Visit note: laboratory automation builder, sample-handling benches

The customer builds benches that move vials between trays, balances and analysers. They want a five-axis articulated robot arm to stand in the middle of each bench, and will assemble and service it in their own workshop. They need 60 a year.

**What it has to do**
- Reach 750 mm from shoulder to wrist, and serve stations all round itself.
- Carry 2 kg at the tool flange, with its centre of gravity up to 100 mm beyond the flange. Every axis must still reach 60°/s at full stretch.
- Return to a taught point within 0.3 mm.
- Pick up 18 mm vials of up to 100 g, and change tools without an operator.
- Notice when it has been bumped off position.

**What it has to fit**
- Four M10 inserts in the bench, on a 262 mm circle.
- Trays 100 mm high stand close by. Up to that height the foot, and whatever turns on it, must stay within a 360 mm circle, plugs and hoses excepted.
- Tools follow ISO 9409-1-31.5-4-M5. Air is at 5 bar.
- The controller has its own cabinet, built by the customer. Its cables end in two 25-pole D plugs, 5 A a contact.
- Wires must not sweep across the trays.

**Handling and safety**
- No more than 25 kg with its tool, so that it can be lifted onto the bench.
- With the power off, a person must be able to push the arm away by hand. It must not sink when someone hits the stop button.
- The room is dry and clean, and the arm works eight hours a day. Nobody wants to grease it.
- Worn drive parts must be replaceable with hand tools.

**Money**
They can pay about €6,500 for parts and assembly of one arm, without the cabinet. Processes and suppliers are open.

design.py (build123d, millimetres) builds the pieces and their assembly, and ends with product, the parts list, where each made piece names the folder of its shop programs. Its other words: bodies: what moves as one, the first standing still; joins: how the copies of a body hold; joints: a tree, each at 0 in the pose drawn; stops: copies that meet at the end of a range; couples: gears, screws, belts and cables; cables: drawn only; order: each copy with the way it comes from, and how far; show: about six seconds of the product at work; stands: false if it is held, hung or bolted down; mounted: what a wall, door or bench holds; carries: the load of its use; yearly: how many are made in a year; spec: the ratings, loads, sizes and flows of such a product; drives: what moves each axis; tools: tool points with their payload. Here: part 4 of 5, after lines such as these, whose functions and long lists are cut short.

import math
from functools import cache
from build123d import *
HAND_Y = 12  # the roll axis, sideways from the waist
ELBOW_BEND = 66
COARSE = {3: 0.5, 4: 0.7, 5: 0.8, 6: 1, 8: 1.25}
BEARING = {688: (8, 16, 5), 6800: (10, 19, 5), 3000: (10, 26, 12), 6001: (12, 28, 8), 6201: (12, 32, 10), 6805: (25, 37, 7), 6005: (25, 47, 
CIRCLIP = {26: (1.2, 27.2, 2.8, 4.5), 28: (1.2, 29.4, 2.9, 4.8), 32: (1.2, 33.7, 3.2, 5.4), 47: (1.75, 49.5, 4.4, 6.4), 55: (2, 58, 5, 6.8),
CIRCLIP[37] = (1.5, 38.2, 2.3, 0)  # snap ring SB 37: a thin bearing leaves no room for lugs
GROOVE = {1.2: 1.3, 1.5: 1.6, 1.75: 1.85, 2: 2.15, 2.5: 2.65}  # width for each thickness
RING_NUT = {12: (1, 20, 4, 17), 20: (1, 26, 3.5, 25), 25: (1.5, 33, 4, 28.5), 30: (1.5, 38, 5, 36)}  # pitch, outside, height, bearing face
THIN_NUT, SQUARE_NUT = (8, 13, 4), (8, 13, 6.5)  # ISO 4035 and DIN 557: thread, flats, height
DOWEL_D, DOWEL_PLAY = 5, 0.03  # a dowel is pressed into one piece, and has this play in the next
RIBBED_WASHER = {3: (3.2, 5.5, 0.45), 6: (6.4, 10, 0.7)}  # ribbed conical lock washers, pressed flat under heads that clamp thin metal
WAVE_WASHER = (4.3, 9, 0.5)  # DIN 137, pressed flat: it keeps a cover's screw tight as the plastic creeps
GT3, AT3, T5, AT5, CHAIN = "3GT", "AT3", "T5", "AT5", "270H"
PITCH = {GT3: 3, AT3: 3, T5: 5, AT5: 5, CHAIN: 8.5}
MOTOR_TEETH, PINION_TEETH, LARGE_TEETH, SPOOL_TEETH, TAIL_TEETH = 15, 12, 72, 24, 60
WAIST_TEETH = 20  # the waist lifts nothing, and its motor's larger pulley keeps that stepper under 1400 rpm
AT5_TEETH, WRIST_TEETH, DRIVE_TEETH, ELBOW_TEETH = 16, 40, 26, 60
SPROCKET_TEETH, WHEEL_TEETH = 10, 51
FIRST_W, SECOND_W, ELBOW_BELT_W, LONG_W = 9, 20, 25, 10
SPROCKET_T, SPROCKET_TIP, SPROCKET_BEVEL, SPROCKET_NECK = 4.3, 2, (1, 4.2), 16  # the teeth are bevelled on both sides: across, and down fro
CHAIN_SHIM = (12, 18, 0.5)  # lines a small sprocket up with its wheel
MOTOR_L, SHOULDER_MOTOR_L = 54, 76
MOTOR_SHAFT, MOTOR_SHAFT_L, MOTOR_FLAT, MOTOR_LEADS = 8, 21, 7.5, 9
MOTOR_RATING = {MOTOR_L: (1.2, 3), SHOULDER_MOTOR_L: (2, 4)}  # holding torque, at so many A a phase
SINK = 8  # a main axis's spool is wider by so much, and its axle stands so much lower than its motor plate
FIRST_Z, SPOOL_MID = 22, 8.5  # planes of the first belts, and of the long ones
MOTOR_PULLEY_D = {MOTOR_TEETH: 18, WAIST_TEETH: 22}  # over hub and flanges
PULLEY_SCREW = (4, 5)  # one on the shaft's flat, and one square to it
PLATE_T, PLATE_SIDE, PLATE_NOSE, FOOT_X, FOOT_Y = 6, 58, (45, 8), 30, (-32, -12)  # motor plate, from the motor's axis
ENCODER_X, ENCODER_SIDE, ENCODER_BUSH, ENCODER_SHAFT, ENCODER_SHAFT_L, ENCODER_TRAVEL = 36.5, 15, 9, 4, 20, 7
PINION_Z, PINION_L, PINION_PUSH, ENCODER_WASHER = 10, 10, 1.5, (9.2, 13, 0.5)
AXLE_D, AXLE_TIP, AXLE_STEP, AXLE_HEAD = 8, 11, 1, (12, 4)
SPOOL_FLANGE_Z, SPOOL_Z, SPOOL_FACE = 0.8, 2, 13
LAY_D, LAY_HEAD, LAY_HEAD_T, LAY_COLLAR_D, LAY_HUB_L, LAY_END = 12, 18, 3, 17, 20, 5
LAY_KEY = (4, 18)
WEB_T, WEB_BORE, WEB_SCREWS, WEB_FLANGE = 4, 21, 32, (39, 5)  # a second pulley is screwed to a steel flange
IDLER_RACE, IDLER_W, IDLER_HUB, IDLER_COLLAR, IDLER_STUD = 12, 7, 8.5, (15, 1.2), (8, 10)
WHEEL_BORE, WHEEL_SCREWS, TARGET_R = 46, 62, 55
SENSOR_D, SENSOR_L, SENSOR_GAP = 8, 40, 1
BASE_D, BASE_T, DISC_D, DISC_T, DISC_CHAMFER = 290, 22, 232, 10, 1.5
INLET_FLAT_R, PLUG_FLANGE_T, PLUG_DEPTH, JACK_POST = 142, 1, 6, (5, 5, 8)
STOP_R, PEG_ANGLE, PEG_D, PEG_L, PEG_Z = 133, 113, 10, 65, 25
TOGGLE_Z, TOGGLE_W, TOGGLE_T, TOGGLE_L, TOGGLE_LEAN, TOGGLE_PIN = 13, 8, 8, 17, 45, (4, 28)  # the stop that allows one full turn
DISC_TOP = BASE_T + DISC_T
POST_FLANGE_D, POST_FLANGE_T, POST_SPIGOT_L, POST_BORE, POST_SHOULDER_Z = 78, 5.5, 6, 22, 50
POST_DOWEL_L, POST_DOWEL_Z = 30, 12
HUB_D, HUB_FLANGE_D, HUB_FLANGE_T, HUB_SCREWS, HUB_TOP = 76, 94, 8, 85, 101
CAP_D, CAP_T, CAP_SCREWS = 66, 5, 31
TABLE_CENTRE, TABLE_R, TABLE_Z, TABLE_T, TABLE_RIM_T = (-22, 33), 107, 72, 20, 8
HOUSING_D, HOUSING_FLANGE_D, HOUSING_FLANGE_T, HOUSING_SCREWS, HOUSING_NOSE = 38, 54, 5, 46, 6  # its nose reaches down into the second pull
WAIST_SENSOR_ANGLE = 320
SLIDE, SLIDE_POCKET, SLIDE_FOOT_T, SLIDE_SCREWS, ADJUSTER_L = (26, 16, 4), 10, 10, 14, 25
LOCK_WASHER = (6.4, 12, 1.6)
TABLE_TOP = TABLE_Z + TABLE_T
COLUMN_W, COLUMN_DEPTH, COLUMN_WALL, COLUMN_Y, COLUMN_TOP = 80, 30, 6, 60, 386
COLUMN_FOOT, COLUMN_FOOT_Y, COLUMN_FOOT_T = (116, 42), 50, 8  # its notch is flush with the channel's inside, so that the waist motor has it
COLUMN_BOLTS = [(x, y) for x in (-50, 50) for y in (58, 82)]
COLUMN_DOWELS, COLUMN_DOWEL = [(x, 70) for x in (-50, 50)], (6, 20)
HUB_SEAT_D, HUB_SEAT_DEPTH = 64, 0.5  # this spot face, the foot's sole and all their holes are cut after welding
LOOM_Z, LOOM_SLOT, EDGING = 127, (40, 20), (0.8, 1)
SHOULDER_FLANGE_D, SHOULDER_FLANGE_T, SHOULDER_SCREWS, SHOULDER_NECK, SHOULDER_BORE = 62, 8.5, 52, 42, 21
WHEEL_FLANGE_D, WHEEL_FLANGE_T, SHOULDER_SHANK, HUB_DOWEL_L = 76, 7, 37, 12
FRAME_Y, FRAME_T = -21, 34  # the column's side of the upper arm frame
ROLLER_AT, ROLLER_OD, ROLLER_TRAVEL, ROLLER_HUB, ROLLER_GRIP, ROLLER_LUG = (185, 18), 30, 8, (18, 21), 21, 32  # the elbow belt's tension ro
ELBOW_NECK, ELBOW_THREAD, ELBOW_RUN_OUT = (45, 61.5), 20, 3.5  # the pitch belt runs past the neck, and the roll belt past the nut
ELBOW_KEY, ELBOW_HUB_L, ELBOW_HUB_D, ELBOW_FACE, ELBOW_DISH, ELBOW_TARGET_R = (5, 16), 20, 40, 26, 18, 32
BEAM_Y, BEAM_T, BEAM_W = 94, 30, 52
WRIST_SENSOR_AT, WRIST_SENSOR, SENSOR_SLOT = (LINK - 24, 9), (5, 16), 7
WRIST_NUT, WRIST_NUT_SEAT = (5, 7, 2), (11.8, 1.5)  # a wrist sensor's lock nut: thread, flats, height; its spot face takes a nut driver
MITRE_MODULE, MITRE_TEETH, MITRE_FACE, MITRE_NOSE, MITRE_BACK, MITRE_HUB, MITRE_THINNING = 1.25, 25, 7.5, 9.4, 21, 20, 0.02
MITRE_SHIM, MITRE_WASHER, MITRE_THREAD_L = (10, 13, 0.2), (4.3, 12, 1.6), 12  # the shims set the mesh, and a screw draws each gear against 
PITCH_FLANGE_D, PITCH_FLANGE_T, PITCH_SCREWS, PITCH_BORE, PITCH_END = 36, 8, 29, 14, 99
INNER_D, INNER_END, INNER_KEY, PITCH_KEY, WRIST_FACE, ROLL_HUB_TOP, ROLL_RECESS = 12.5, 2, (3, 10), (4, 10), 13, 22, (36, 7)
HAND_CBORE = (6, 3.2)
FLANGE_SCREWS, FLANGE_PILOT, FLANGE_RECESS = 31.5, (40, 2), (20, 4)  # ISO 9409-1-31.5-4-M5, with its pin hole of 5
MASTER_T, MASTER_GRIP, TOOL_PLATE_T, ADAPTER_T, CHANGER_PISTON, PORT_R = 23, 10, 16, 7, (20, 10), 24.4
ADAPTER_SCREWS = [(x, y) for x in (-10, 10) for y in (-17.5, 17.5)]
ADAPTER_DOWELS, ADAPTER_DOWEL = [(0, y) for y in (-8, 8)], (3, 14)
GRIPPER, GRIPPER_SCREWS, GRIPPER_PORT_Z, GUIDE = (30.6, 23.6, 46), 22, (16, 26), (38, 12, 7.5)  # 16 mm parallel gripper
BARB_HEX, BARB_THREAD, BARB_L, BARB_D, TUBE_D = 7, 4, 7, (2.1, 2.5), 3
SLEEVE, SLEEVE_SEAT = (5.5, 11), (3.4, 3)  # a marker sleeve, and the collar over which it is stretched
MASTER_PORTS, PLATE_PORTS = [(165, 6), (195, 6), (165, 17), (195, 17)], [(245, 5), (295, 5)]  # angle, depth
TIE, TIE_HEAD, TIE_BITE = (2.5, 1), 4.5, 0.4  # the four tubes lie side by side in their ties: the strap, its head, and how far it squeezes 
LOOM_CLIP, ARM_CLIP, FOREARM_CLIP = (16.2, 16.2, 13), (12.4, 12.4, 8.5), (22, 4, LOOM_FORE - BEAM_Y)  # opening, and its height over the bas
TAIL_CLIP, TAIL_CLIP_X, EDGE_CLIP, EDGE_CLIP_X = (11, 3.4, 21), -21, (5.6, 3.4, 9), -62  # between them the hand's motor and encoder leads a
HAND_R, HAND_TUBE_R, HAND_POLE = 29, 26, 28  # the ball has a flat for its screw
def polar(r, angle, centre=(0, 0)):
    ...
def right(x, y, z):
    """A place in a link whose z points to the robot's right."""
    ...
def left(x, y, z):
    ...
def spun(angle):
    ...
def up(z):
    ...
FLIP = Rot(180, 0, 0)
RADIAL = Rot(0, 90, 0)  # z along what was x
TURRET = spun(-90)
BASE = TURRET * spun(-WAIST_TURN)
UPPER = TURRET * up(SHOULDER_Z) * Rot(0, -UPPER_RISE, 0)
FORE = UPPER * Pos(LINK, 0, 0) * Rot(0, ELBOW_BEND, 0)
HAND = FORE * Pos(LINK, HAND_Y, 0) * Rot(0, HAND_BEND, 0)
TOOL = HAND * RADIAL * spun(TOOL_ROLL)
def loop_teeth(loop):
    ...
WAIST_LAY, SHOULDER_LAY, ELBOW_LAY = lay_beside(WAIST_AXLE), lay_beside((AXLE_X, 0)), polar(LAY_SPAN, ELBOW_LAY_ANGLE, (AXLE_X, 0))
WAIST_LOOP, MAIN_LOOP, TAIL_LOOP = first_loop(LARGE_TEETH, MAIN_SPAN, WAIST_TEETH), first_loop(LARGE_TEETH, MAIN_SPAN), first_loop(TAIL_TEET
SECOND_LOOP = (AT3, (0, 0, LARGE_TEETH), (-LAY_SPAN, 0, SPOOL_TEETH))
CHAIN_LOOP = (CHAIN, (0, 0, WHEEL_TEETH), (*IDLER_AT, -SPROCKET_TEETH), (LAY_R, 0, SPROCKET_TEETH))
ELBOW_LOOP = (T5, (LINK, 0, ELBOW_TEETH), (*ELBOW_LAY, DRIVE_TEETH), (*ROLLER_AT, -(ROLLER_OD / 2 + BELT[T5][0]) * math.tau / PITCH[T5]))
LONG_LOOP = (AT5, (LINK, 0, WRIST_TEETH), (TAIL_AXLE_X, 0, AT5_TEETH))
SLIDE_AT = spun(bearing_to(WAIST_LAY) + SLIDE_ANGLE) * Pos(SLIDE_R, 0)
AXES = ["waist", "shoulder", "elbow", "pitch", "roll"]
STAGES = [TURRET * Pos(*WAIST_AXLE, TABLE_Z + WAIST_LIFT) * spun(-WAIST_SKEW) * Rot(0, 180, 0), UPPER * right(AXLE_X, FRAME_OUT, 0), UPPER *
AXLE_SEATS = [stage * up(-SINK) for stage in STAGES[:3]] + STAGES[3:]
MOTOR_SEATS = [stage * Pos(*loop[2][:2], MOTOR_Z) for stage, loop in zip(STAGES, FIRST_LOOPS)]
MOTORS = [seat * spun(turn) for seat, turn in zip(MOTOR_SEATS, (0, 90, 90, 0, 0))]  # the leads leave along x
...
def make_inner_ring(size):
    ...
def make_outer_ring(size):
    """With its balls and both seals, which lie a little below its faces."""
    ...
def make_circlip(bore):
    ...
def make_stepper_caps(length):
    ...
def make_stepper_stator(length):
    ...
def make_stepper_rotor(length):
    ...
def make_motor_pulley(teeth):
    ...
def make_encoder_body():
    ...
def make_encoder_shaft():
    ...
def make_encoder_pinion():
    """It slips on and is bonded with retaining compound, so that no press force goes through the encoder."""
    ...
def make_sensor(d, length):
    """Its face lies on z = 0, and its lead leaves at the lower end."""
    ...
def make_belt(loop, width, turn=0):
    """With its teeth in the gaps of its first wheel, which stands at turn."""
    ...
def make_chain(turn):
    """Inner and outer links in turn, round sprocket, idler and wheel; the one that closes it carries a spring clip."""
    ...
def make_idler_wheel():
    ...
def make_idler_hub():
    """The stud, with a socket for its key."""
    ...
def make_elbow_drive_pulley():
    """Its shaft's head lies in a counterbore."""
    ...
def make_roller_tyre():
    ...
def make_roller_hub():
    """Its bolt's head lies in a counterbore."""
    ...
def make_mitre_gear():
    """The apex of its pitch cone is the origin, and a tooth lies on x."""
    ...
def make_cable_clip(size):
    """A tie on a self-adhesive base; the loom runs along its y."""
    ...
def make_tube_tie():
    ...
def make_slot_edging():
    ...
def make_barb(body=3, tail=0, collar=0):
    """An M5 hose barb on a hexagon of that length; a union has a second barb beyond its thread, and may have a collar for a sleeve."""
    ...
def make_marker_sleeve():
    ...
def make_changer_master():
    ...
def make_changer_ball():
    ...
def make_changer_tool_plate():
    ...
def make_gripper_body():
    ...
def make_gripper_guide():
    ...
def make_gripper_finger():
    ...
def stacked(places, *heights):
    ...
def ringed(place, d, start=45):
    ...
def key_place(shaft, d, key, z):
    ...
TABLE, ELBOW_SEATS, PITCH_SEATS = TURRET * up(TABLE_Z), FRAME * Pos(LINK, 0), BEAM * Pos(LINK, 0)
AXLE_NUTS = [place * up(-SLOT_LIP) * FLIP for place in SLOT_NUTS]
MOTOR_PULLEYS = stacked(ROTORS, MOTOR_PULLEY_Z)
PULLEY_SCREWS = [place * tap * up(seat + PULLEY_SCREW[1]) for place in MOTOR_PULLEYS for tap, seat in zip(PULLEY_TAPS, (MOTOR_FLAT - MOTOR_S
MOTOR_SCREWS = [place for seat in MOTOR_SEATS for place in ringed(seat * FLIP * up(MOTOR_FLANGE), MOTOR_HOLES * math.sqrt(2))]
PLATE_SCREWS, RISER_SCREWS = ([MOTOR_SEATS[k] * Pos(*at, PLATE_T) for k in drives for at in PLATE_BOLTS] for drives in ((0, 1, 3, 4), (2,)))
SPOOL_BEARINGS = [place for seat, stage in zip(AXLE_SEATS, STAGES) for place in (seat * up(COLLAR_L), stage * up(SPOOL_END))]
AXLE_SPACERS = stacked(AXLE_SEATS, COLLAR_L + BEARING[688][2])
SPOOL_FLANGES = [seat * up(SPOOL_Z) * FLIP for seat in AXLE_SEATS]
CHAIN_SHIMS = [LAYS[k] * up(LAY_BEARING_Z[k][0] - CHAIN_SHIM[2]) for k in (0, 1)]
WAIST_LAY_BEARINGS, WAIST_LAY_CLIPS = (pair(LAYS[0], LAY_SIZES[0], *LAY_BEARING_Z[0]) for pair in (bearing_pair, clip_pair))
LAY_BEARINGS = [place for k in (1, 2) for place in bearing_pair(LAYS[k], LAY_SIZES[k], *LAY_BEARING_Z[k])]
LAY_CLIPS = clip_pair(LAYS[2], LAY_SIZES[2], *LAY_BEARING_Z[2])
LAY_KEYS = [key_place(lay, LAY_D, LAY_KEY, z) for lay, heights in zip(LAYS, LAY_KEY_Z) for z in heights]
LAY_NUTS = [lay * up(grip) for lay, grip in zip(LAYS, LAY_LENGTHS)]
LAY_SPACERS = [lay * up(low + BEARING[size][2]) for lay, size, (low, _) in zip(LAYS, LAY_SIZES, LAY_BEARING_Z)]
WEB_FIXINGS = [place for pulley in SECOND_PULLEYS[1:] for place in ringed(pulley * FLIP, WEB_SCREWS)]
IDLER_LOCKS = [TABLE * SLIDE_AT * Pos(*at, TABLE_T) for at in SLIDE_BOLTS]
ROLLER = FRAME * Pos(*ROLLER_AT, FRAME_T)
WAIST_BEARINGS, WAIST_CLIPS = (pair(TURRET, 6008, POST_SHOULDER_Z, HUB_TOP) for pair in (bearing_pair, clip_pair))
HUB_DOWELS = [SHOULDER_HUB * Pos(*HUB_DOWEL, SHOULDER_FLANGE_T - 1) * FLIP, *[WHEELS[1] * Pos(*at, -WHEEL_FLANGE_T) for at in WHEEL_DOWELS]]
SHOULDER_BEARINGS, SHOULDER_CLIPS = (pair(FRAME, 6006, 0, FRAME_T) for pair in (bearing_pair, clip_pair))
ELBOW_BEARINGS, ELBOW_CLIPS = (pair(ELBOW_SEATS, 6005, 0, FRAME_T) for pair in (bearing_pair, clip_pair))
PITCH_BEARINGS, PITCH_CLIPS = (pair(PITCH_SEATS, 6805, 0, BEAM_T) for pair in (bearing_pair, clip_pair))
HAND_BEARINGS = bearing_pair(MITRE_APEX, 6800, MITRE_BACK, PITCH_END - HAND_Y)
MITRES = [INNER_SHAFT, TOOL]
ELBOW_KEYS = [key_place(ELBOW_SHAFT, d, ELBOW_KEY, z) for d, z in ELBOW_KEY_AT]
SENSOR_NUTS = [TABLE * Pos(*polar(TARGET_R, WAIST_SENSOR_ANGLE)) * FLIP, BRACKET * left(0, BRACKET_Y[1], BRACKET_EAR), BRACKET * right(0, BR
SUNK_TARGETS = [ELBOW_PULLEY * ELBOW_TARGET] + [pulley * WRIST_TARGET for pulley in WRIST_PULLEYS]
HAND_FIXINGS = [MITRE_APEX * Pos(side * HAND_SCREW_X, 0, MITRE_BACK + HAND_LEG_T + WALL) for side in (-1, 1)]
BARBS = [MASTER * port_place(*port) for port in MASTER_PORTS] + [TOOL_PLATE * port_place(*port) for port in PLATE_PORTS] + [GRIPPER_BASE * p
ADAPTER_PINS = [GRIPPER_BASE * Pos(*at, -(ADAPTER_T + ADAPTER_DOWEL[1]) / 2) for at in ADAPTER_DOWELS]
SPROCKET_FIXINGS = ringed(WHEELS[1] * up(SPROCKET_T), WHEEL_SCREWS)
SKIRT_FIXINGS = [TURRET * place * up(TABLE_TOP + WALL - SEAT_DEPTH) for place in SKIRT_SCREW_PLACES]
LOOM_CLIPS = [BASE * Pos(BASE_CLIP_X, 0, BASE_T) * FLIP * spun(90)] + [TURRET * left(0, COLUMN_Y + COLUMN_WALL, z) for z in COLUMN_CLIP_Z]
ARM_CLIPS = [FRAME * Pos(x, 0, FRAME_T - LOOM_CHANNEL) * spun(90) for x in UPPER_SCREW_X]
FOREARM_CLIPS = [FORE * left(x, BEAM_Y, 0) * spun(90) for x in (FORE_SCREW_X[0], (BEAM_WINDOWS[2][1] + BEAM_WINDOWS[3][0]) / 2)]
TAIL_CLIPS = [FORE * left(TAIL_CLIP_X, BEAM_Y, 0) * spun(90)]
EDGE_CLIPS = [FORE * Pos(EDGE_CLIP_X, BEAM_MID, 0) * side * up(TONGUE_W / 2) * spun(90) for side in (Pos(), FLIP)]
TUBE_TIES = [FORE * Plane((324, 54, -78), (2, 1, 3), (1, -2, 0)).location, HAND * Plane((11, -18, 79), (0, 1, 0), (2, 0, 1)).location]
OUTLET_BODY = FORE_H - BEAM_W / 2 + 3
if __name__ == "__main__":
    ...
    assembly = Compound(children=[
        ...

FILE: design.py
        *[place * make_cable_clip(LOOM_CLIP) for place in LOOM_CLIPS],  # Loom clip
        *[place * make_cable_clip(ARM_CLIP) for place in ARM_CLIPS],  # Arm clip
        *[place * make_cable_clip(FOREARM_CLIP) for place in FOREARM_CLIPS],  # Forearm clip
        *[place * make_cable_clip(TAIL_CLIP) for place in TAIL_CLIPS],  # Tail clip
        *[place * make_cable_clip(EDGE_CLIP) for place in EDGE_CLIPS],  # Edge clip
        *[BASE * place * make_barb(tail=BARB_L) for place in INLETS],  # Air inlet
        BASE * TOGGLE * spun(-TOGGLE_LEAN) * make_stop_toggle(),  # Stop toggle-1
        BASE * TOGGLE * up(BASE_D / 2 - STOP_R - TOGGLE_PIN[1] - 1) * make_pin(*TOGGLE_PIN),  # Toggle pin-1
        BASE * up(DISC_TOP) * make_waist_post(),  # Waist post-1
        *[place * make_large_sprocket() for place in WHEELS],  # Large sprocket
        *[BASE * Pos(*at, POST_DOWEL_Z) * make_pin(DOWEL_D, POST_DOWEL_L) for at in WHEEL_DOWELS],  # Post dowel
        *[place * TARGET * up(SPROCKET_T) * make_cap_screw(4, 8) for place in WHEELS],  # Target screw
        *[place * TARGET * FLIP * make_hex_nut(4, 7, 2) for place in WHEELS],  # Target nut
        *[place * make_cap_screw(6, 35) for place in ringed(WHEELS[0] * up(SPROCKET_T), WHEEL_SCREWS)],  # Post screw
        *[place * make_inner_ring(6008) for place in WAIST_BEARINGS],  # Waist bearing inner ring
        *[place * make_outer_ring(6008) for place in WAIST_BEARINGS],  # Waist bearing outer ring
        *[place * make_circlip(68) for place in WAIST_CLIPS],  # Waist circlip
        BASE * up(POST_SHOULDER_Z + BEARING[6008][2]) * make_waist_spacer(),  # Waist spacer-1
        BASE * up(HUB_TOP) * make_waist_cap(),  # Waist cap-1
        *[place * make_cap_screw(4, 12) for place in ringed(BASE * up(HUB_TOP + CAP_T), CAP_SCREWS)],  # Waist cap screw
        TURRET * up(POST_SHOULDER_Z) * make_waist_hub(),  # Waist hub-1
        TABLE * make_turntable(),  # Turntable-1
        *[TABLE * Pos(*at, TABLE_T) * make_cap_screw(4, 25) for at in HUB_BOLTS],  # Waist hub screw
        TURRET * Pos(*polar(STOP_R, PEG_ANGLE), PEG_Z) * make_pin(PEG_D, PEG_L),  # Stop peg-1
        TABLE * Pos(*WAIST_LAY, -HOUSING_NOSE) * make_lay_housing(),  # Lay housing-1
        *[TABLE * place * up(TABLE_T + HOUSING_FLANGE_T) * make_button_screw(4, 12) for place in HOUSING_BOLTS],  # Housing screw
        TABLE * SLIDE_AT * make_idler_post(),  # Idler post-1
        *[place * make_washer(*LOCK_WASHER) for place in IDLER_LOCKS],  # Idler lock washer
        *[place * up(LOCK_WASHER[2]) * make_cap_screw(6, 25) for place in IDLER_LOCKS],  # Idler lock screw
        TABLE * ADJUSTER * up(ADJUSTER_L) * make_set_screw(5, ADJUSTER_L),  # Idler adjusting screw-1
        *[place * make_motor_plate() for place in MOTOR_SEATS],  # Motor plate
        *[place * make_cap_screw(5, 20) for place in PLATE_SCREWS],  # Motor plate screw
        RISER * make_motor_riser(),  # Motor riser-1
        *[place * make_cap_screw(5, 30) for place in RISER_SCREWS],  # Riser screw
        *[place * make_stepper_caps(MOTOR_L) for place in MOTORS[:1] + MOTORS[2:]],  # Stepper caps
        *[place * make_stepper_stator(MOTOR_L) for place in MOTORS[:1] + MOTORS[2:]],  # Stepper stator
        *[place * make_stepper_rotor(MOTOR_L) for place in ROTORS[:1] + ROTORS[2:]],  # Stepper rotor
        MOTORS[1] * make_stepper_caps(SHOULDER_MOTOR_L),  # Shoulder stepper caps-1
        MOTORS[1] * make_stepper_stator(SHOULDER_MOTOR_L),  # Shoulder stepper stator-1
        ROTORS[1] * make_stepper_rotor(SHOULDER_MOTOR_L),  # Shoulder stepper rotor-1
        *[place * make_cap_screw(5, 10) for place in MOTOR_SCREWS],  # Motor screw
        MOTOR_PULLEYS[0] * make_motor_pulley(WAIST_TEETH),  # Waist motor pulley-1
        *[place * make_motor_pulley(MOTOR_TEETH) for place in MOTOR_PULLEYS[1:]],  # Motor pulley
        *[place * make_set_screw(*PULLEY_SCREW) for place in PULLEY_SCREWS],  # Pulley set screw
        *[place * make_encoder_body() for place in ENCODERS],  # Encoder body
        *[place * make_encoder_shaft() for place in PINIONS],  # Encoder shaft
        *[place * up(PLATE_T) * make_washer(*ENCODER_WASHER) for place in ENCODERS],  # Encoder lock washer
        *[place * up(PLATE_T + ENCODER_WASHER[2]) * make_hex_nut(ENCODER_BUSH, 11, 2) for place in ENCODERS],  # Encoder nut
        *[place * up(PINION_Z) * make_encoder_pinion() for place in PINIONS],  # Encoder pinion
        *[stage * make_long_axle() for stage in STAGES[:3]],  # Long axle
        *[stage * make_stage_axle() for stage in STAGES[3:]],  # Stage axle
        *[place * make_square_nut() for place in AXLE_NUTS],  # Axle nut
        *[seat * make_axle_collar() for seat in AXLE_SEATS],  # Axle collar
        *[place * make_long_spacer() for place in AXLE_SPACERS[:3]],  # Long spacer
        *[place * make_axle_spacer() for place in AXLE_SPACERS[3:]],  # Axle spacer
        *[place * make_inner_ring(688) for place in SPOOL_BEARINGS],  # Spool bearing inner ring
        *[place * make_outer_ring(688) for place in SPOOL_BEARINGS],  # Spool bearing outer ring
        *[place * make_main_spool() for place in SPOOLS[:3]],  # Main spool
        *[place * make_wrist_spool() for place in SPOOLS[3:]],  # Wrist spool
        *[place * make_spool_flange() for place in SPOOL_FLANGES],  # Spool flange
        *[place * make_main_pulley() for place in STAGES[:3]],  # Main pulley
        *[place * make_tail_pulley() for place in STAGES[3:]],  # Tail pulley
        STAGES[0] * up(FIRST_Z) * make_belt(WAIST_LOOP, FIRST_W),  # Waist first belt-1
        *[place * up(FIRST_Z) * make_belt(MAIN_LOOP, FIRST_W) for place in STAGES[1:3]],  # Main belt
        *[place * up(FIRST_Z) * make_belt(TAIL_LOOP, FIRST_W) for place in STAGES[3:]],  # Tail belt
        *[place * make_second_pulley() for place in SECOND_PULLEYS],  # Second pulley
        *[place * make_pulley_hub() for place in PULLEY_HUBS],  # Pulley hub
        *[place * make_button_screw(4, 10) for place in WEB_FIXINGS],  # Pulley screw
        *[place * make_sunk_screw(4, 10) for place in ringed(SECOND_PULLEYS[0] * up(WEB_T), WEB_SCREWS)],  # Sunk pulley screw
        SECOND_BELTS[0] * make_belt(SECOND_LOOP, SECOND_W, SECOND_TURNS[0]),  # Waist second belt-1
        SECOND_BELTS[1] * make_belt(SECOND_LOOP, SECOND_W, SECOND_TURNS[1]),  # Shoulder second belt-1
        SECOND_BELTS[2] * make_belt(SECOND_LOOP, SECOND_W, SECOND_TURNS[2]),  # Elbow second belt-1
        LAYS[0] * make_waist_lay_shaft(),  # Waist lay shaft-1
        LAYS[1] * make_shoulder_lay_shaft(),  # Shoulder lay shaft-1
        LAYS[2] * make_elbow_lay_shaft(),  # Elbow lay shaft-1
        LAY_SPACERS[0] * make_waist_lay_spacer(),  # Waist lay spacer-1
        LAY_SPACERS[1] * make_shoulder_lay_spacer(),  # Shoulder lay spacer-1
        LAY_SPACERS[2] * make_elbow_lay_spacer(),  # Elbow lay spacer-1
        PULLEY_HUBS[1] * up(-SINK) * make_elbow_lay_collar(),  # Elbow lay collar-1
        *[place * make_washer(*CHAIN_SHIM) for place in CHAIN_SHIMS],  # Chain shim
        *[place * make_key(*LAY_KEY) for place in LAY_KEYS],  # Lay key
        *[place * make_lay_nut() for place in LAY_NUTS],  # Lay nut
        *[place * make_inner_ring(6001) for place in LAY_BEARINGS],  # Lay bearing inner ring
        *[place * make_outer_ring(6001) for place in LAY_BEARINGS],  # Lay bearing outer ring
        *[place * make_circlip(28) for place in LAY_CLIPS],  # Lay circlip
        *[place * make_inner_ring(6201) for place in WAIST_LAY_BEARINGS],  # Waist lay bearing inner ring
        *[place * make_outer_ring(6201) for place in WAIST_LAY_BEARINGS],  # Waist lay bearing outer ring
        *[place * make_circlip(32) for place in WAIST_LAY_CLIPS],  # Waist lay circlip
        *[place * make_idler_wheel() for place in IDLERS],  # Idler wheel
        *[place * make_idler_hub() for place in IDLERS],  # Idler hub
        CHAINS[0] * make_chain(WHEEL_TURNS[0]),  # Waist chain-1
        CHAINS[1] * make_chain(WHEEL_TURNS[1]),  # Shoulder chain-1
        *[place * make_sensor(SENSOR_D, SENSOR_L) for place in SENSORS],  # Home sensor
        *[place * make_hex_nut(SENSOR_D, 13, 4) for place in SENSOR_NUTS],  # Sensor nut
        *[place * make_sensor(*WRIST_SENSOR) for place in WRIST_SENSORS],  # Wrist sensor
        *[place * make_hex_nut(*WRIST_NUT) for place in WRIST_NUTS],  # Wrist sensor lock nut
        *[place * make_sunk_screw(3, 8) for place in SUNK_TARGETS],  # Sunk target screw
        TURRET * make_inner_skirt(),  # Inner skirt-1
        TURRET * make_outer_skirt(),  # Outer skirt-1
        *[place * make_washer(*WAVE_WASHER) for place in SKIRT_FIXINGS],  # Skirt spring washer
        *[place * up(WAVE_WASHER[2]) * make_button_screw(4, 8) for place in SKIRT_FIXINGS],  # Skirt screw
        TURRET * up(TABLE_TOP) * make_column_foot(),  # Column foot-1
        *[TURRET * Pos(*at, TABLE_TOP + COLUMN_FOOT_T) * FLIP * make_pin(*COLUMN_DOWEL) for at in COLUMN_DOWELS],  # Column dowel
        TURRET * Pos(0, COLUMN_Y) * make_column(),  # Column-1
        TURRET * left(0, COLUMN_Y, LOOM_Z) * make_slot_edging(),  # Slot edging-1
        *[TURRET * Pos(*at, TABLE_TOP + COLUMN_FOOT_T) * make_cap_screw(6, 20) for at in COLUMN_BOLTS],  # Column screw
        TURRET * make_column_cover(),  # Column cover-1
        *[TURRET * place * make_washer(*RIBBED_WASHER[3]) for place in COVER_SCREWS],  # Column cover lock washer
        *[TURRET * place * up(RIBBED_WASHER[3][2]) * make_cap_screw(3, 6) for place in COVER_SCREWS],  # Column cover screw
        SHOULDER_HUB * make_shoulder_hub(),  # Shoulder hub-1
        *[place * make_pin(DOWEL_D, HUB_DOWEL_L) for place in HUB_DOWELS],  # Hub dowel
        *[place * make_cap_screw(6, 14) for place in ringed(SHOULDER_HUB * FLIP * up(COLUMN_WALL - HUB_SEAT_DEPTH), SHOULDER_SCREWS)],  # Shoulder hub screw
        *[place * make_washer(*RIBBED_WASHER[6]) for place in SPROCKET_FIXINGS],  # Sprocket lock washer
        *[place * up(RIBBED_WASHER[6][2]) * make_cap_screw(6, 12) for place in SPROCKET_FIXINGS],  # Sprocket screw
        *[place * make_inner_ring(6006) for place in SHOULDER_BEARINGS],  # Shoulder bearing inner ring
        *[place * make_outer_ring(6006) for place in SHOULDER_BEARINGS],  # Shoulder bearing outer ring
        *[place * make_circlip(55) for place in SHOULDER_CLIPS],  # Shoulder circlip
        *[place * make_shoulder_nut() for place in stacked([FRAME], FRAME_T, FRAME_T + RING_NUT[30][2])],  # Shoulder nut
        FRAME * make_upper_arm_frame(),  # Upper arm frame-1
        FRAME * Pos(*SHOULDER_LAY) * FLIP * make_lay_boss(),  # Lay boss-1
        CARRIER * make_idler_carrier(),  # Idler carrier-1
        CARRIER * CARRIER_SCREW * make_cap_screw(5, 20),  # Carrier screw-1
        BRACKET * make_sensor_bracket(),  # Sensor bracket-1
        *[place * make_button_screw(4, 8) for place in BRACKET_SCREWS],  # Bracket screw
        LAYS[2] * up(-LAY_HEAD_T) * make_elbow_drive_pulley(),  # Elbow drive pulley-1
        ELBOW_BELT * make_belt(ELBOW_LOOP, ELBOW_BELT_W, -ELBOW_BEND),  # Elbow belt-1
        ROLLER * make_roller_hub(),  # Roller hub-1
        ROLLER * up(SPOOL_Z) * make_roller_tyre(),  # Roller tyre-1
        ROLLER * up(ROLLER_GRIP) * make_cap_screw(8, 60),  # Roller bolt-1
        ROLLER * FLIP * up(FRAME_T) * make_hex_nut(*THIN_NUT),  # Roller nut-1
        UPPER * make_upper_arm_top_shell(),  # Upper arm top shell-1
        UPPER * make_upper_arm_bottom_shell(),  # Upper arm bottom shell-1
        *[place * make_washer(*WAVE_WASHER) for place in UPPER_SCREWS + FORE_SCREWS],  # Shell spring washer
        *[place * up(WAVE_WASHER[2]) * make_button_screw(4, 8) for place in UPPER_SCREWS + FORE_SCREWS],  # Shell screw
        ELBOW_SHAFT * make_elbow_shaft(),  # Elbow shaft-1
        *[place * make_inner_ring(6005) for place in ELBOW_BEARINGS],  # Elbow bearing inner ring
        *[place * make_outer_ring(6005) for place in ELBOW_BEARINGS],  # Elbow bearing outer ring
        *[place * make_circlip(47) for place in ELBOW_CLIPS],  # Elbow circlip
        ELBOW_SEATS * up(BEARING[6005][2]) * make_elbow_spacer(),  # Elbow spacer-1
        *[place * make_key(*ELBOW_KEY) for place in ELBOW_KEYS],  # Elbow key
        ELBOW_PULLEY * make_elbow_pulley(),  # Elbow pulley-1
        *[place * make_pulley_nut() for place in (ELBOW_PULLEY * up(ELBOW_HUB_L), WRIST_PULLEYS[1])],  # Pulley nut
        ELBOW_SHAFT * up(BEAM_Y) * make_beam_nut(),  # Beam nut-1
        BEAM * make_forearm_beam(),  # Forearm beam-1
        LONG_BELTS[0] * make_belt(LONG_LOOP, LONG_W, LONG_TURNS[0]),  # Pitch belt-1
        LONG_BELTS[1] * make_belt(LONG_LOOP, LONG_W, LONG_TURNS[1]),  # Roll belt-1
        FORE * make_forearm_top_shell(),  # Forearm top shell-1
        FORE * make_forearm_bottom_shell(),  # Forearm bottom shell-1
        *[place * make_barb(OUTLET_BODY, BARB_L, SLEEVE_SEAT[1]) for place in OUTLETS],  # Air outlet
        OUTLETS[0] * up(OUTLET_BODY) * make_marker_sleeve(),  # Orange sleeve-1
        OUTLETS[1] * up(OUTLET_BODY) * make_marker_sleeve(),  # Blue sleeve-1
        OUTLETS[2] * up(OUTLET_BODY) * make_marker_sleeve(),  # Green sleeve-1
        OUTLETS[3] * up(OUTLET_BODY) * make_marker_sleeve(),  # Red sleeve-1
        *[place * make_inner_ring(6805) for place in PITCH_BEARINGS],  # Pitch bearing inner ring
        *[place * make_outer_ring(6805) for place in PITCH_BEARINGS],  # Pitch bearing outer ring
        *[place * make_circlip(37) for place in PITCH_CLIPS],  # Pitch circlip
        PITCH_SEATS * up(BEARING[6805][2]) * make_pitch_spacer(),  # Pitch spacer-1
        MITRE_APEX * make_pitch_shaft(),  # Pitch shaft-1
        key_place(MITRE_APEX, BEARING[6805][0], PITCH_KEY, PITCH_KEY_Z) * make_key(*PITCH_KEY),  # Pitch key-1
        WRIST_PULLEYS[0] * make_pitch_pulley(),  # Pitch pulley-1
        INNER_SHAFT * make_inner_shaft(),  # Inner shaft-1
        MITRE_APEX * up(PITCH_END - HAND_Y) * make_roll_collar(),  # Roll collar-1

        key_place(INNER_SHAFT, BEARING[6800][0], INNER_KEY, INNER_KEY_Z) * make_key(*INNER_KEY),  # Roll key-1
        WRIST_PULLEYS[1] * make_roll_pulley(),  # Roll pulley-1
        WRIST_PULLEYS[1] * up(ROLL_HUB_TOP) * make_hex_nut(*THIN_NUT),  # Roll nut-1
        HAND * make_hand_body(),  # Hand body-1
        *[place * make_cap_screw(3, 10) for place in ringed(MITRE_APEX * up(MITRE_BACK + HAND_CBORE[1]) * FLIP, PITCH_SCREWS)],  # Hand screw
        *[place * make_inner_ring(6800) for place in HAND_BEARINGS],  # Hand bearing inner ring
        *[place * make_outer_ring(6800) for place in HAND_BEARINGS],  # Hand bearing outer ring
        TOOL * up(MITRE_BACK) * make_inner_ring(3000),  # Roll bearing inner ring-1
        TOOL * up(MITRE_BACK) * make_outer_ring(3000),  # Roll bearing outer ring-1
        TOOL * up(MITRE_BACK + BEARING[3000][2]) * make_circlip(26),  # Roll circlip-1
        *[place * make_mitre_gear() for place in MITRES],  # Mitre gear
        *[place * up(MITRE_BACK) * FLIP * make_washer(*MITRE_SHIM) for place in MITRES],  # Mitre shim
        *[key_place(place, BEARING[6800][0], INNER_KEY, MITRE_KEY_Z) * make_key(*INNER_KEY) for place in MITRES],  # Mitre key
        *[place * up(MITRE_NOSE) * FLIP * make_washer(*MITRE_WASHER) for place in MITRES],  # Mitre washer
        *[place * up(MITRE_NOSE - MITRE_WASHER[2]) * FLIP * make_button_screw(4, 10) for place in MITRES],  # Mitre screw
        MITRE_APEX * make_inner_hand_shell(),  # Inner hand shell-1
        MITRE_APEX * FLIP * make_outer_hand_shell(),  # Outer hand shell-1
        *[place * make_button_screw(3, 6) for place in HAND_FIXINGS],  # Hand shell screw
        HAND * right(0, -HAND_POLE, 0) * make_button_screw(4, 8),  # Outer shell screw-1
        TOOL * make_tool_flange(),  # Tool flange-1
        MASTER * make_changer_master(),  # Changer master-1
        *[TOOL_PLATE * lock * make_changer_ball() for lock in LOCKS],  # Changer ball
        *[place * make_cap_screw(5, 16) for place in ringed(MASTER * up(MASTER_GRIP), FLANGE_SCREWS)],  # Changer screw
        TOOL_PLATE * make_changer_tool_plate(),  # Changer tool plate-1
        TOOL_PLATE * up(TOOL_PLATE_T) * make_gripper_adapter(),  # Gripper adapter-1
        ADAPTER_PINS[0] * make_pin(*ADAPTER_DOWEL),  # Adapter dowel-1
        ADAPTER_PINS[1] * make_diamond_pin(*ADAPTER_DOWEL, ADAPTER_T),  # Adapter diamond pin-1
        *[GRIPPER_BASE * Pos(*at) * make_cap_screw(4, 12) for at in ADAPTER_SCREWS],  # Adapter screw
        *[GRIPPER_BASE * Pos(side * GRIPPER_SCREWS / 2, 0, -ADAPTER_T) * FLIP * make_sunk_screw(4, 12) for side in (-1, 1)],  # Gripper screw
        GRIPPER_BASE * make_gripper_body(),  # Gripper body-1
        GRIPPER_BASE * up(GRIPPER[2]) * make_gripper_guide(),  # Gripper guide-1
        *[place * make_gripper_finger() for place in FINGERS],  # Gripper finger
        *[place * make_barb() for place in BARBS],  # Hose barb
        *[place * make_tube_tie() for place in TUBE_TIES],  # Tube tie
    ])


# What each piece is
def xyz(place):
    return [round(c, 3) for c in place.position]


def way(place):
    return [round(c, 6) for c in place.z_axis.direction]


def thread(d, place, length, pitch=None, male=False):
    """From place, against its z."""
    return {"male": male, "d": d, "pitch": pitch or COARSE[d], "from": xyz(place), "to": xyz(place * up(-length))}


def made(material, finish, *names):
    return {name: {"folder": name.lower().replace(" ", "_"), "material": material, "finish": finish} for name in names}


def bought(name, material, finish, **more):
    return {"bought": name, "material": material, "finish": finish, **more}


def ball_bearing(use, size, grams=None, kind="deep-groove"):
    name = f"{kind} ball bearing {size}-2RS, " + " x ".join(map(str, BEARING[size]))
    return {f"{use} bearing {ring} ring": bought(name, "bearing steel 100Cr6", "ground steel", grams=round(share * grams)) if grams else {"bought": f"BEARING {size}"} for ring, share in (("inner", 0.35), ("outer", 0.65))}


def circlip(bore):
    thickness, groove, _, lug = CIRCLIP[bore]
    kind = "bore circlip DIN 472" if lug else "bore snap ring without lugs SB"
    return bought(f"{kind} {bore} x {thickness}, groove {groove} x {GROOVE[thickness]}", "spring steel", "blackened spring steel", flexible=True)


def dowel(d, length):
    return bought(f"hardened dowel pin ISO 8734, {d} m6 x {length}", "bearing steel 100Cr6", "ground steel")


def stepper(use, length, *grams):
    torque, amps = MOTOR_RATING[length]
    name = f"hybrid stepper motor, size 23 face, {length} long, D shaft {MOTOR_SHAFT}, {amps} A, {torque} N m, with lead and plug"
    parts = (("caps", "die-cast aluminium", "aluminium"), ("stator", "laminated steel", "black paint"), ("rotor", "laminated steel", "ground steel"))
    return {f"{use} {part}": bought(name, material, finish, grams=mass) for (part, material, finish), mass in zip(parts, grams)}


def motor_pulley(teeth):
    d = MOTOR_PULLEY_D[teeth]
    taps = [thread(PULLEY_SCREW[0], tap * up(d / 2), (d - MOTOR_SHAFT) / 2) for tap in PULLEY_TAPS]
    return bought(f"timing pulley 3GT, {teeth} teeth, {FIRST_W} mm belt, bore {MOTOR_SHAFT}", "steel C45", "steel", threads=taps)


def key(width, length):
    return bought(f"round-ended parallel key {width} square, {length} long, DIN 6885", "steel C45", "steel")


def belt(loop, width):
    cords, material, finish = {
        GT3: ("with glass cords", "rubber CR", "black rubber"),
        AT3: ("high-power polyurethane with steel cords, 40 N a tooth and cm of width", "TPU", "black rubber"),
        T5: ("polyurethane with steel cords", "TPU", "#d8d2b8 rubber"),
        AT5: ("polyurethane with steel cords", "TPU", "#d8d2b8 rubber"),
    }[loop[0]]
    return bought(f"timing belt {loop[0]}, {cords}, {width} wide, endless, {loop_teeth(loop) * PITCH[loop[0]]} long, {loop_teeth(loop)} teeth", material, finish, flexible=True)


def barb(name, length):
    return bought(name, "brass", "nickel", threads=[thread(5, Pos(), length, male=True)])


ALUMINIUM, SHEET, STEEL, WHITE = "aluminium 6061-T6", "aluminium 5052-H32", "steel C45", "#e9e7ea"
ENCODER = f"incremental optical shaft encoder on two ball bearings, 256 lines, 3000 rpm, two channels, 5 V 26 mA, {ENCODER_SIDE} mm square, bush M9x0.75, with lead and plug"
IDLER = f"idler sprocket for chain {CHAIN}, {SPROCKET_TEETH} teeth, on needle rollers, stud M{IDLER_STUD[0]}"
BACK_ROLLER = f"belt tension roller {ROLLER_OD} x {ELBOW_FACE} on needle bearings, bore 8"
CHANGER = "pneumatic tool changer, 50 mm, for ISO 9409-1-31.5, ball lock, two locating pins, two air ways, 5 kg"
PARALLEL_GRIPPER = "parallel air gripper on a double-acting cylinder, bore 16, stroke 6, 34 N at 5 bar"
SCREWS = {
    "ISO4762 M3x10": ["Hand screw"], "ISO4762 M4x8": ["Target screw"], "ISO4762 M4x12": ["Waist cap screw", "Adapter screw"], "ISO4762 M4x25": ["Waist hub screw"],
    "ISO4762 M5x10": ["Motor screw"], "ISO4762 M5x16": ["Changer screw"], "ISO4762 M5x20": ["Motor plate screw", "Carrier screw"], "ISO4762 M5x30": ["Riser screw"], "ISO4762 M6x12": ["Sprocket screw"], "ISO4762 M6x14": ["Shoulder hub screw"],
    "ISO4762 M6x20": ["Column screw"], "ISO4762 M6x25": ["Idler lock screw"], "ISO4762 M6x35": ["Post screw"], "ISO4762 M8x60": ["Roller bolt"],
    "ISO7380 M4x8": ["Bracket screw"], "ISO7380 M4x10": ["Pulley screw", "Mitre screw"], "ISO7380 M4x12": ["Housing screw"],
    "ISO10642 M3x8": ["Sunk target screw"], "ISO10642 M4x10": ["Sunk pulley screw"], "ISO10642 M4x12": ["Gripper screw"], "ISO4026 M{}x{}".format(*PULLEY_SCREW): ["Pulley set screw"], f"ISO4026 M5x{ADJUSTER_L}": ["Idler adjusting screw"],
    "ISO4035 M4": ["Target nut"], "ISO4035 M8": ["Roller nut", "Roll nut"], "ISO4035 M8x1": ["Sensor nut"], "ISO7089 M6": ["Idler lock washer"],
}
BRIGHT_SCREWS = {"ISO4762 M3x6": ["Column cover screw"], "ISO7380 M3x6": ["Hand shell screw"], "ISO7380 M4x8": ["Skirt screw", "Shell screw", "Outer shell screw"], "DIN137 M4": ["Skirt spring washer", "Shell spring washer"]}
PIECES = {
    **made("ABS", f"{WHITE} plastic", "Inner skirt", "Outer skirt", "Upper arm top shell", "Upper arm bottom shell", "Forearm top shell", "Forearm bottom shell", "Inner hand shell", "Outer hand shell"),
    **made(ALUMINIUM, f"{WHITE} paint", "Base plate", "Base disc"),
    **made(ALUMINIUM, "aluminium", "Turntable", "Lay housing", "Lay boss", "Idler carrier", "Idler post", "Upper arm frame", "Forearm beam", "Motor plate", "Hand body", "Gripper adapter"),
    **made(ALUMINIUM, "aluminium", "Main spool", "Wrist spool", "Spool flange", "Main pulley", "Tail pulley", "Second pulley", "Elbow pulley", "Pitch pulley", "Roll pulley"),
    **made(SHEET, f"{WHITE} paint", "Column cover"),
    **made(SHEET, "aluminium", "Connector plate", "Sensor bracket", "Motor riser"),
    **made("mild steel S235", f"{WHITE} paint", "Column", "Column foot"),
    **made(STEEL, "blackened steel", "Large sprocket", "Stop toggle", "Lay nut", "Shoulder nut", "Pulley nut", "Beam nut"),
    **made(STEEL, "steel", "Waist post", "Waist cap", "Waist hub", "Shoulder hub", "Elbow shaft", "Pitch shaft", "Inner shaft", "Stage axle", "Long axle", "Pulley hub"),
    **made("alloy steel 42CrMo4", "steel", "Waist lay shaft", "Shoulder lay shaft", "Elbow lay shaft"),
    **made("free-cutting steel 11SMnPb30", "steel", "Axle collar", "Axle spacer", "Long spacer", "Waist lay spacer", "Shoulder lay spacer", "Elbow lay spacer", "Elbow lay collar", "Roll collar"),
    **made("free-cutting steel 11SMnPb30", "steel", "Waist spacer", "Elbow spacer", "Pitch spacer"),
    **made(STEEL, "nickel", "Tool flange"),
    **{name: {"bought": standard} for standard, names in SCREWS.items() for name in names},
    **{name: {"bought": standard, "finish": "zinc steel"} for standard, names in BRIGHT_SCREWS.items() for name in names},
    **ball_bearing("Waist", 6008, 190), **ball_bearing("Shoulder", 6006, 116), **ball_bearing("Elbow", 6005), **ball_bearing("Pitch", 6805),
    **ball_bearing("Hand", 6800), **ball_bearing("Roll", 3000, 25, "double-row angular-contact"), **ball_bearing("Waist lay", 6201), **ball_bearing("Lay", 6001), **ball_bearing("Spool", 688),
    **{f"{use} circlip": circlip(BEARING[size][1]) for use, size in (("Waist", 6008), ("Shoulder", 6006), ("Elbow", 6005), ("Pitch", 6805), ("Roll", 3000), ("Waist lay", 6201), ("Lay", 6001))},
    "Toggle pin": dowel(*TOGGLE_PIN), "Stop peg": dowel(PEG_D, PEG_L), "Post dowel": dowel(DOWEL_D, POST_DOWEL_L), "Hub dowel": dowel(DOWEL_D, HUB_DOWEL_L),
    "Column dowel": dowel(*COLUMN_DOWEL), "Adapter dowel": dowel(*ADAPTER_DOWEL),
    "Adapter diamond pin": bought("hardened locating pin, shank {} m6, {} long, with a diamond head at each end".format(*ADAPTER_DOWEL), "bearing steel 100Cr6", "ground steel"),
    "Lay key": key(*LAY_KEY), "Elbow key": key(*ELBOW_KEY), "Pitch key": key(*PITCH_KEY), "Roll key": key(*INNER_KEY), "Mitre key": key(*INNER_KEY),
    "Axle nut": bought("square nut DIN 557 M8", "steel", "zinc steel", threads=[thread(AXLE_D, up(SQUARE_NUT[2]), SQUARE_NUT[2])]),
    **{f"{use} lock washer": bought("ribbed conical lock washer M{}, {} x {} x {}".format(d, *RIBBED_WASHER[d]), "spring steel", finish) for use, d, finish in (("Column cover", 3, "zinc steel"), ("Sprocket", 6, "blackened spring steel"))},
    "Mitre washer": bought("heavy washer DIN 7349 M4, {} x {} x {}".format(*MITRE_WASHER), "steel", "zinc steel"),
    "Mitre shim": bought("shim ring {} x {} x {}, from a set in steps of 0.05".format(*MITRE_SHIM), "steel", "steel"),
    "Chain shim": bought("shim ring DIN 988, {} x {} x {}, from a set in steps of 0.1".format(*CHAIN_SHIM), "steel", "steel"),
    **stepper("Stepper", MOTOR_L, 106, 400, 194), **stepper("Shoulder stepper", SHOULDER_MOTOR_L, 106, 640, 304),
    "Waist motor pulley": motor_pulley(WAIST_TEETH), "Motor pulley": motor_pulley(MOTOR_TEETH),
    "Encoder body": bought(ENCODER, "PBT and brass", "black plastic", grams=12, threads=[thread(ENCODER_BUSH, up(PLATE_T + 3), PLATE_T + 3, 0.75, True)]),
    "Encoder shaft": bought(ENCODER, "stainless steel 303", "stainless steel", grams=2),
    "Encoder lock washer": bought("toothed lock washer for a 9 mm bush, {} x {} x {}".format(*ENCODER_WASHER), "spring steel", "zinc steel"),
    "Encoder nut": bought("thin panel nut M9x0.75, hexagon 11, 2 thick, brass", "brass", "nickel", threads=[thread(ENCODER_BUSH, up(2), 2, 0.75)]),
    "Encoder pinion": bought(f"timing pinion 3GT, {PINION_TEETH} teeth, to bond on a shaft of {ENCODER_SHAFT}", "aluminium 6061", "aluminium"),
    "Home sensor": bought(f"inductive proximity sensor M8x1 x {SENSOR_L}, NPN, 12 V 10 mA, range 2, with lead and plug", "brass", "nickel", grams=20, threads=[thread(SENSOR_D, Pos(), SENSOR_L, 1, True)]),
    "Wrist sensor": bought(f"inductive proximity sensor M5x0.5 x {WRIST_SENSOR[1]}, NPN, 12 V 10 mA, range 1.5, with lead and plug", "stainless steel 303", "stainless steel", grams=2, threads=[thread(5, Pos(), WRIST_SENSOR[1], 0.5, True)]),
    "Wrist sensor lock nut": bought("thin sensor nut M{}x0.5, hexagon {}, {} thick, brass".format(*WRIST_NUT), "brass", "nickel", threads=[thread(WRIST_NUT[0], up(WRIST_NUT[2]), WRIST_NUT[2], 0.5)]),
    "Waist first belt": belt(WAIST_LOOP, FIRST_W), "Main belt": belt(MAIN_LOOP, FIRST_W), "Tail belt": belt(TAIL_LOOP, FIRST_W), "Elbow belt": belt(ELBOW_LOOP, ELBOW_BELT_W),
    **{f"{use} second belt": belt(SECOND_LOOP, SECOND_W) for use in ("Waist", "Shoulder", "Elbow")},
    **{f"{use} belt": belt(LONG_LOOP, LONG_W) for use in ("Pitch", "Roll")},
    **{f"{use} chain": bought(f"drive chain {CHAIN}, simplex, 10.8 kN breaking and 2.15 kN working load, {loop_teeth(CHAIN_LOOP)} pitches with its connecting link and spring clip", "steel", "blackened steel", grams=220) for use in ("Waist", "Shoulder")},
    "Idler wheel": bought(IDLER, "steel C45", "blackened steel"), "Idler hub": bought(IDLER, "bearing steel 100Cr6", "ground steel", threads=[thread(IDLER_STUD[0], up(IDLER_HUB + IDLER_STUD[1]), IDLER_STUD[1], male=True)]),
    "Elbow drive pulley": bought(f"timing pulley T5, {DRIVE_TEETH} teeth, {ELBOW_BELT_W} mm belt, bore {LAY_D}, keyway, counterbored", "steel C45", "blackened steel"),
    "Roller hub": bought(BACK_ROLLER, "bearing steel 100Cr6", "ground steel"), "Roller tyre": bought(BACK_ROLLER, "bearing steel 100Cr6", "ground steel"),
    "Mitre gear": bought(f"mitre gear module {MITRE_MODULE}, {MITRE_TEETH} teeth, face {MITRE_FACE}, bore 10, keyway {INNER_KEY[0]}, case-hardened", "case-hardening steel 16MnCr5", "blackened steel"),
    **{f"{use} connector": bought(f"D-sub panel connector DB-25, {kind}, 5 A a contact", "steel and PBT", "zinc steel", grams=14) for use, kind in (("Motor", "pins"), ("Signal", "sockets"))},
    "Jack post": bought("D-sub jack post, hexagon 5, stud M3", "brass", "nickel", threads=[thread(3, Pos(), JACK_POST[2], male=True)]),
    **{f"{use} clip": bought(f"cable tie on a self-adhesive stand-off base, {size[2]} high", "PA6", "black plastic") for use, size in (("Loom", LOOM_CLIP), ("Arm", ARM_CLIP), ("Forearm", FOREARM_CLIP), ("Tail", TAIL_CLIP), ("Edge", EDGE_CLIP))},
    "Tube tie": bought(f"cable tie {TIE[0]} wide, natural", "PA6", "#e4e6de plastic"),
    "Slot edging": bought(f"grommet strip for a {COLUMN_WALL} mm panel", "rubber EPDM", "black rubber"),
    "Hazard tape": bought("self-adhesive vinyl hazard tape, 20 wide", "PVC", "#f2d21a plastic", flexible=True),
    "Air inlet": barb("bulkhead hose union M5 for 3 mm tube", BARB_THREAD + 2), "Air outlet": barb("long bulkhead hose union M5 for 3 mm tube", BARB_THREAD + 2),
    "Hose barb": barb("hose barb M5 for 3 mm tube, with captive sealing washer", BARB_THREAD),
    **{f"{colour} sleeve": bought(f"marker sleeve for 3 mm tube, {colour.lower()}", "silicone", f"{shade} rubber") for colour, shade in (("Orange", "#f07d18"), ("Blue", "#1560bd"), ("Green", "#1f9a4a"), ("Red", "#d8341e"))},
    "Changer master": bought(CHANGER, "aluminium", "black anodised", grams=130, threads=[thread(5, port_place(*port), BARB_THREAD + 1) for port in MASTER_PORTS]),
    "Changer ball": bought(CHANGER, "bearing steel 100Cr6", "ground steel"),
    "Changer tool plate": bought(CHANGER, "aluminium", "aluminium", grams=75, threads=[thread(5, port_place(*port), BARB_THREAD + 1) for port in PLATE_PORTS] + [thread(4, Pos(*at, TOOL_PLATE_T), 7) for at in ADAPTER_SCREWS]),
    "Gripper body": bought(PARALLEL_GRIPPER, "aluminium", "aluminium", grams=80, threads=[thread(5, port, BARB_THREAD + 1) for port in GRIPPER_PORTS] + [thread(4, Pos(side * GRIPPER_SCREWS / 2, 0) * FLIP, 8) for side in (-1, 1)]),
    "Gripper guide": bought(PARALLEL_GRIPPER, "stainless steel 420", "stainless steel", grams=21),
    "Gripper finger": bought(PARALLEL_GRIPPER, "stainless steel 420", "dark grey steel", grams=7),
}
PIECES["Turntable"]["threads"] = [thread(SENSOR_D, Pos(*polar(TARGET_R, WAIST_SENSOR_ANGLE), TABLE_T), TABLE_T, 1)]
for name, sink in (("Stage axle", 0), ("Long axle", SINK)):
    PIECES[name]["threads"] = [thread(AXLE_D, up(-AXLE_TIP - sink) * FLIP, AXLE_TIP - 1, male=True)]
for name in ("Main spool", "Wrist spool"):
    PIECES[name]["set"] = True
NUTS = {"Lay nut": LAY_D, "Shoulder nut": 30, "Pulley nut": 25, "Beam nut": ELBOW_THREAD}
THREADED_ENDS = {  # each: size, the end's place, and the length of its thread
    **{f"{use} lay shaft": [(LAY_D, up(grip + LAY_END), LAY_END + 1.5)] for use, grip in zip(("Waist", "Shoulder", "Elbow"), LAY_LENGTHS)},
    "Shoulder hub": [(30, up(SHOULDER_HUB_L), 2 * RING_NUT[30][2] + 3)],
    "Elbow shaft": [(25, up(ELBOW_ENDS[0]) * FLIP, RING_NUT[25][2] + 3.5), (ELBOW_THREAD, up(ELBOW_ENDS[1]), RING_NUT[ELBOW_THREAD][2] + 3.5)],
    "Pitch shaft": [(25, up(PITCH_END - HAND_Y), PITCH_END - BEAM_Y + 2)],
}
for name, d in NUTS.items():
    PIECES[name]["threads"] = [thread(d, up(RING_NUT[d][2]), RING_NUT[d][2], RING_NUT[d][0])]
for name, ends in THREADED_ENDS.items():
    PIECES[name]["threads"] = [thread(d, place, length, RING_NUT[d][0], True) for d, place, length in ends]


# The order of assembly. Each step also names the body that its copies become part of.
BODIES = {"base": []}


def each(name, count, k=0):
    """The k-th set of so many copies."""
    return [f"{name}-{k * count + n + 1}" for n in range(count)]


def one(name, k=0):
    return f"{name}-{k + 1}"


def step(place, travel, *copies):
    """They come in against the z of place."""
    return {"put": list(copies), "from": way(place), "travel": travel} if place else {"put": list(copies)}


def put(body, place, travel, *copies):
    BODIES.setdefault(body, []).extend(copies)
    return step(place, travel, *copies)


def unit(place, travel, *parts):
    """The parts of one bought unit, each as (body, copy)."""
    return step(place, travel, *[put(body, None, 0, copy)["put"][0] for body, copy in parts])


def rings(place, travel, use, k, inner, outer):
    return unit(place, travel, (inner, one(f"{use} bearing inner ring", k)), (outer, one(f"{use} bearing outer ring", k)))


def seated(place, use, inner, outer, *spacer, first=0):
    """Two circlips, and a bearing against each, in a bore along the z of place."""
    low, high = each(f"{use} circlip", 2)
    steps = [put(outer, place * FLIP, 30, low), put(outer, place, 30, high), rings(place * FLIP, 30, use, first, inner, outer)]
    return [*steps, *[put(inner, place, 40, copy) for copy in spacer], rings(place, 30, use, first + 1, inner, outer)]


def steered(body, copy, *moves):
    """Each move, from its place outward, is a place and a length along its z."""
    return {**put(body, None, 0, copy), "path": [[round(length * c, 3) for c in way(place)] for place, length in moves]}


def wound(body, copy):
    # an endless belt is slipped over its wheels while their adjuster is slack, and is then tensioned
    return {**put(body, None, 0, copy), "in_place": "wound"}


def threaded(body, copy):
    """A chain is fed open round its sprocket and idler, closed beside the wheel with its connecting link, turned onto the wheel's teeth and tensioned."""
    return {**put(body, None, 0, copy), "in_place": "threaded"}


def group(name, *steps):
    return {"group": name, "steps": list(steps)}


CARRIERS = ["turret", "upper arm", "upper arm", "forearm", "forearm"]
STEPPER_OF = [{part: f"{use} {part}-{n}" for part in ("caps", "stator", "rotor")} for use, n in (("Stepper", 1), ("Shoulder stepper", 1), ("Stepper", 2), ("Stepper", 3), ("Stepper", 4))]
SPOOL_OF = each("Main spool", 3) + each("Wrist spool", 2)
PULLEY_OF = each("Main pulley", 3) + each("Tail pulley", 2)
AXLE_OF, SPACER_OF = each("Long axle", 3) + each("Stage axle", 2), each("Long spacer", 3) + each("Axle spacer", 2)
PLATE_SCREWS_OF = [each(name, 2, n) for name, n in (("Motor plate screw", 0), ("Motor plate screw", 1), ("Riser screw", 0), ("Motor plate screw", 2), ("Motor plate screw", 3))]
MOTOR_PULLEY_OF = ["Waist motor pulley-1"] + each("Motor pulley", 4)
FIRST_BELT_OF = ["Waist first belt-1"] + each("Main belt", 2) + each("Tail belt", 2)
NEXT_BELT_OF = [one(name) for name in ("Waist second belt", "Shoulder second belt", "Elbow second belt", "Pitch belt", "Roll belt")]
NEXT_PULLEY_OF = each("Second pulley", 3) + ["Pitch pulley-1", "Roll pulley-1"]


def drive_groups(k):
    """A motor on its plate with its encoder, and the paired pulley that it turns."""
    axis, link, seat = AXES[k], CARRIERS[k], MOTOR_SEATS[k]
    motor, encoder, pair = f"{axis} motor", f"{axis} encoder", f"{axis} pair"
    return [
        group(
            f"{axis} drive",
            unit(None, 0, (link, STEPPER_OF[k]["caps"]), (link, STEPPER_OF[k]["stator"]), (motor, STEPPER_OF[k]["rotor"])),
            put(motor, seat, 25, MOTOR_PULLEY_OF[k]),
            *[put(motor, PULLEY_SCREWS[n], 8, one("Pulley set screw", n)) for n in (2 * k, 2 * k + 1)],
            put(link, seat, 35, one("Motor plate", k)),
            put(link, seat * FLIP, 60, *each("Motor screw", 4, k)),
            unit(seat * FLIP, 25, (link, one("Encoder body", k)), (encoder, one("Encoder shaft", k))),
            put(link, seat, 25, one("Encoder lock washer", k)),
            put(link, seat, 25, one("Encoder nut", k)),
            put(encoder, seat, 20, one("Encoder pinion", k)),
        ),
        group(
            pair,
            put(pair, None, 0, SPOOL_OF[k]),
            put(pair, seat * FLIP, 5, one("Spool flange", k)),
            rings(seat * FLIP, 10, "Spool", 2 * k, link, pair),
            put(pair, seat, 15, PULLEY_OF[k]),
            put(link, seat, 35, SPACER_OF[k]),
            rings(seat, 10, "Spool", 2 * k + 1, link, pair),
            *([wound(link, NEXT_BELT_OF[k])] if k < 3 else []),  # a second belt hangs on its spool, and slides onto its pulley as the pair goes on
        ),
    ]


def drive_steps(k):
    axis, link, stage = AXES[k], CARRIERS[k], STAGES[k]
    into_slot = [(stage * FLIP, 20)] if k == 0 else [(stage * spun(90 * (k < 3)) * RADIAL, 26), (stage, 20)]
    return [
        steered(link, one("Axle nut", k), *into_slot),
        step(stage, 90, f"@{axis} drive"),
        put(link, stage, 35, *PLATE_SCREWS_OF[k]),
        put(link, stage, 20, one("Axle collar", k)),
        step(stage, 50, f"@{axis} pair"),
        put(link, stage, 55, AXLE_OF[k]),
        *([] if k < 3 else [wound(link, NEXT_BELT_OF[k])]),
        wound(link, FIRST_BELT_OF[k]),
    ]


def idler_step(k):
    return unit(IDLERS[k] * FLIP, 20, (CARRIERS[k], one("Idler hub", k)), (f"{AXES[k]} idler", one("Idler wheel", k)))


def wheel_group(k, body):
    """A fixed sprocket with the screw that its home sensor sees."""
    return group(f"{AXES[k]} sprocket", put(body, None, 0, one("Large sprocket", k)), put(body, WHEELS[k], 10, one("Target screw", k)), put(body, WHEELS[k] * FLIP, 5, one("Target nut", k)))


def pulley_steps(k, place):
    """A second pulley goes on its flange from the z of place."""
    return [put(f"{AXES[k]} lay", place, 60, one("Second pulley", k)), put(f"{AXES[k]} lay", place, 30, *(each("Pulley screw", 4, k - 1) if k else each("Sunk pulley screw", 4)))]


def hub_steps(k):
    lay = f"{AXES[k]} lay"
    return [put(lay, LAYS[k] * RADIAL, 8, one("Lay key", 2 * k - 2)), put(lay, LAYS[k], 30, one("Pulley hub", k - 1)), put(lay, LAYS[k], 10, one("Lay nut", k)), *pulley_steps(k, LAYS[k])]


def mitre_steps():
    """Both keys, and then each washer and screw, go in from between the gears."""
    turns = [("key", 1, 12), ("key", 0, 12), *[(part, k, length) for k in (1, 0) for part, length in (("washer", 4), ("screw", 12))]]
    return [steered(("inner shaft", "flange")[k], one(f"Mitre {part}", k), (MITRES[k] * FLIP, length), (TOOL * FLIP, 40)) for part, k, length in turns]


ORDER = [
    put("base", None, 0, "Base plate-1"),
    put("base", BASE * INLETS[0], 20, *each("Air inlet", 4)),
    *[put("base", BASE * plug, 15, *copies) for k, (plug, use) in enumerate(zip(PLUGS, ("Motor", "Signal"))) for copies in ([one("Connector plate", k)], [one(f"{use} connector")], each("Jack post", 2, k))],
    put("toggle", BASE, 25, "Stop toggle-1"),
    put("base", BASE * TOGGLE, 35, "Toggle pin-1"),
    wound("base", "Hazard tape-1"),
    put("base", BASE, 15, *each("Post dowel", 2)),
    put("base", BASE, 25, "Base disc-1"),
    put("base", LOOM_CLIPS[0], 25, "Loom clip-1"),
    put("base", BASE, 15, "Waist post-1"),
    wheel_group(0, "base"),
    step(BASE, 70, "@waist sprocket"),
    put("base", BASE, 80, *each("Post screw", 4)),
    *[part for k in range(len(AXES)) for part in drive_groups(k)],
    group("waist lay", put("waist lay", None, 0, "Waist lay shaft-1"), *pulley_steps(0, LAYS[0]), put("waist lay", LAYS[0], 45, "Chain shim-1")),
    group("elbow lay", put("elbow lay", None, 0, "Elbow lay shaft-1"), put("elbow lay", LAYS[2] * RADIAL, 8, "Lay key-2"), put("elbow lay", LAYS[2], 90, "Elbow drive pulley-1")),
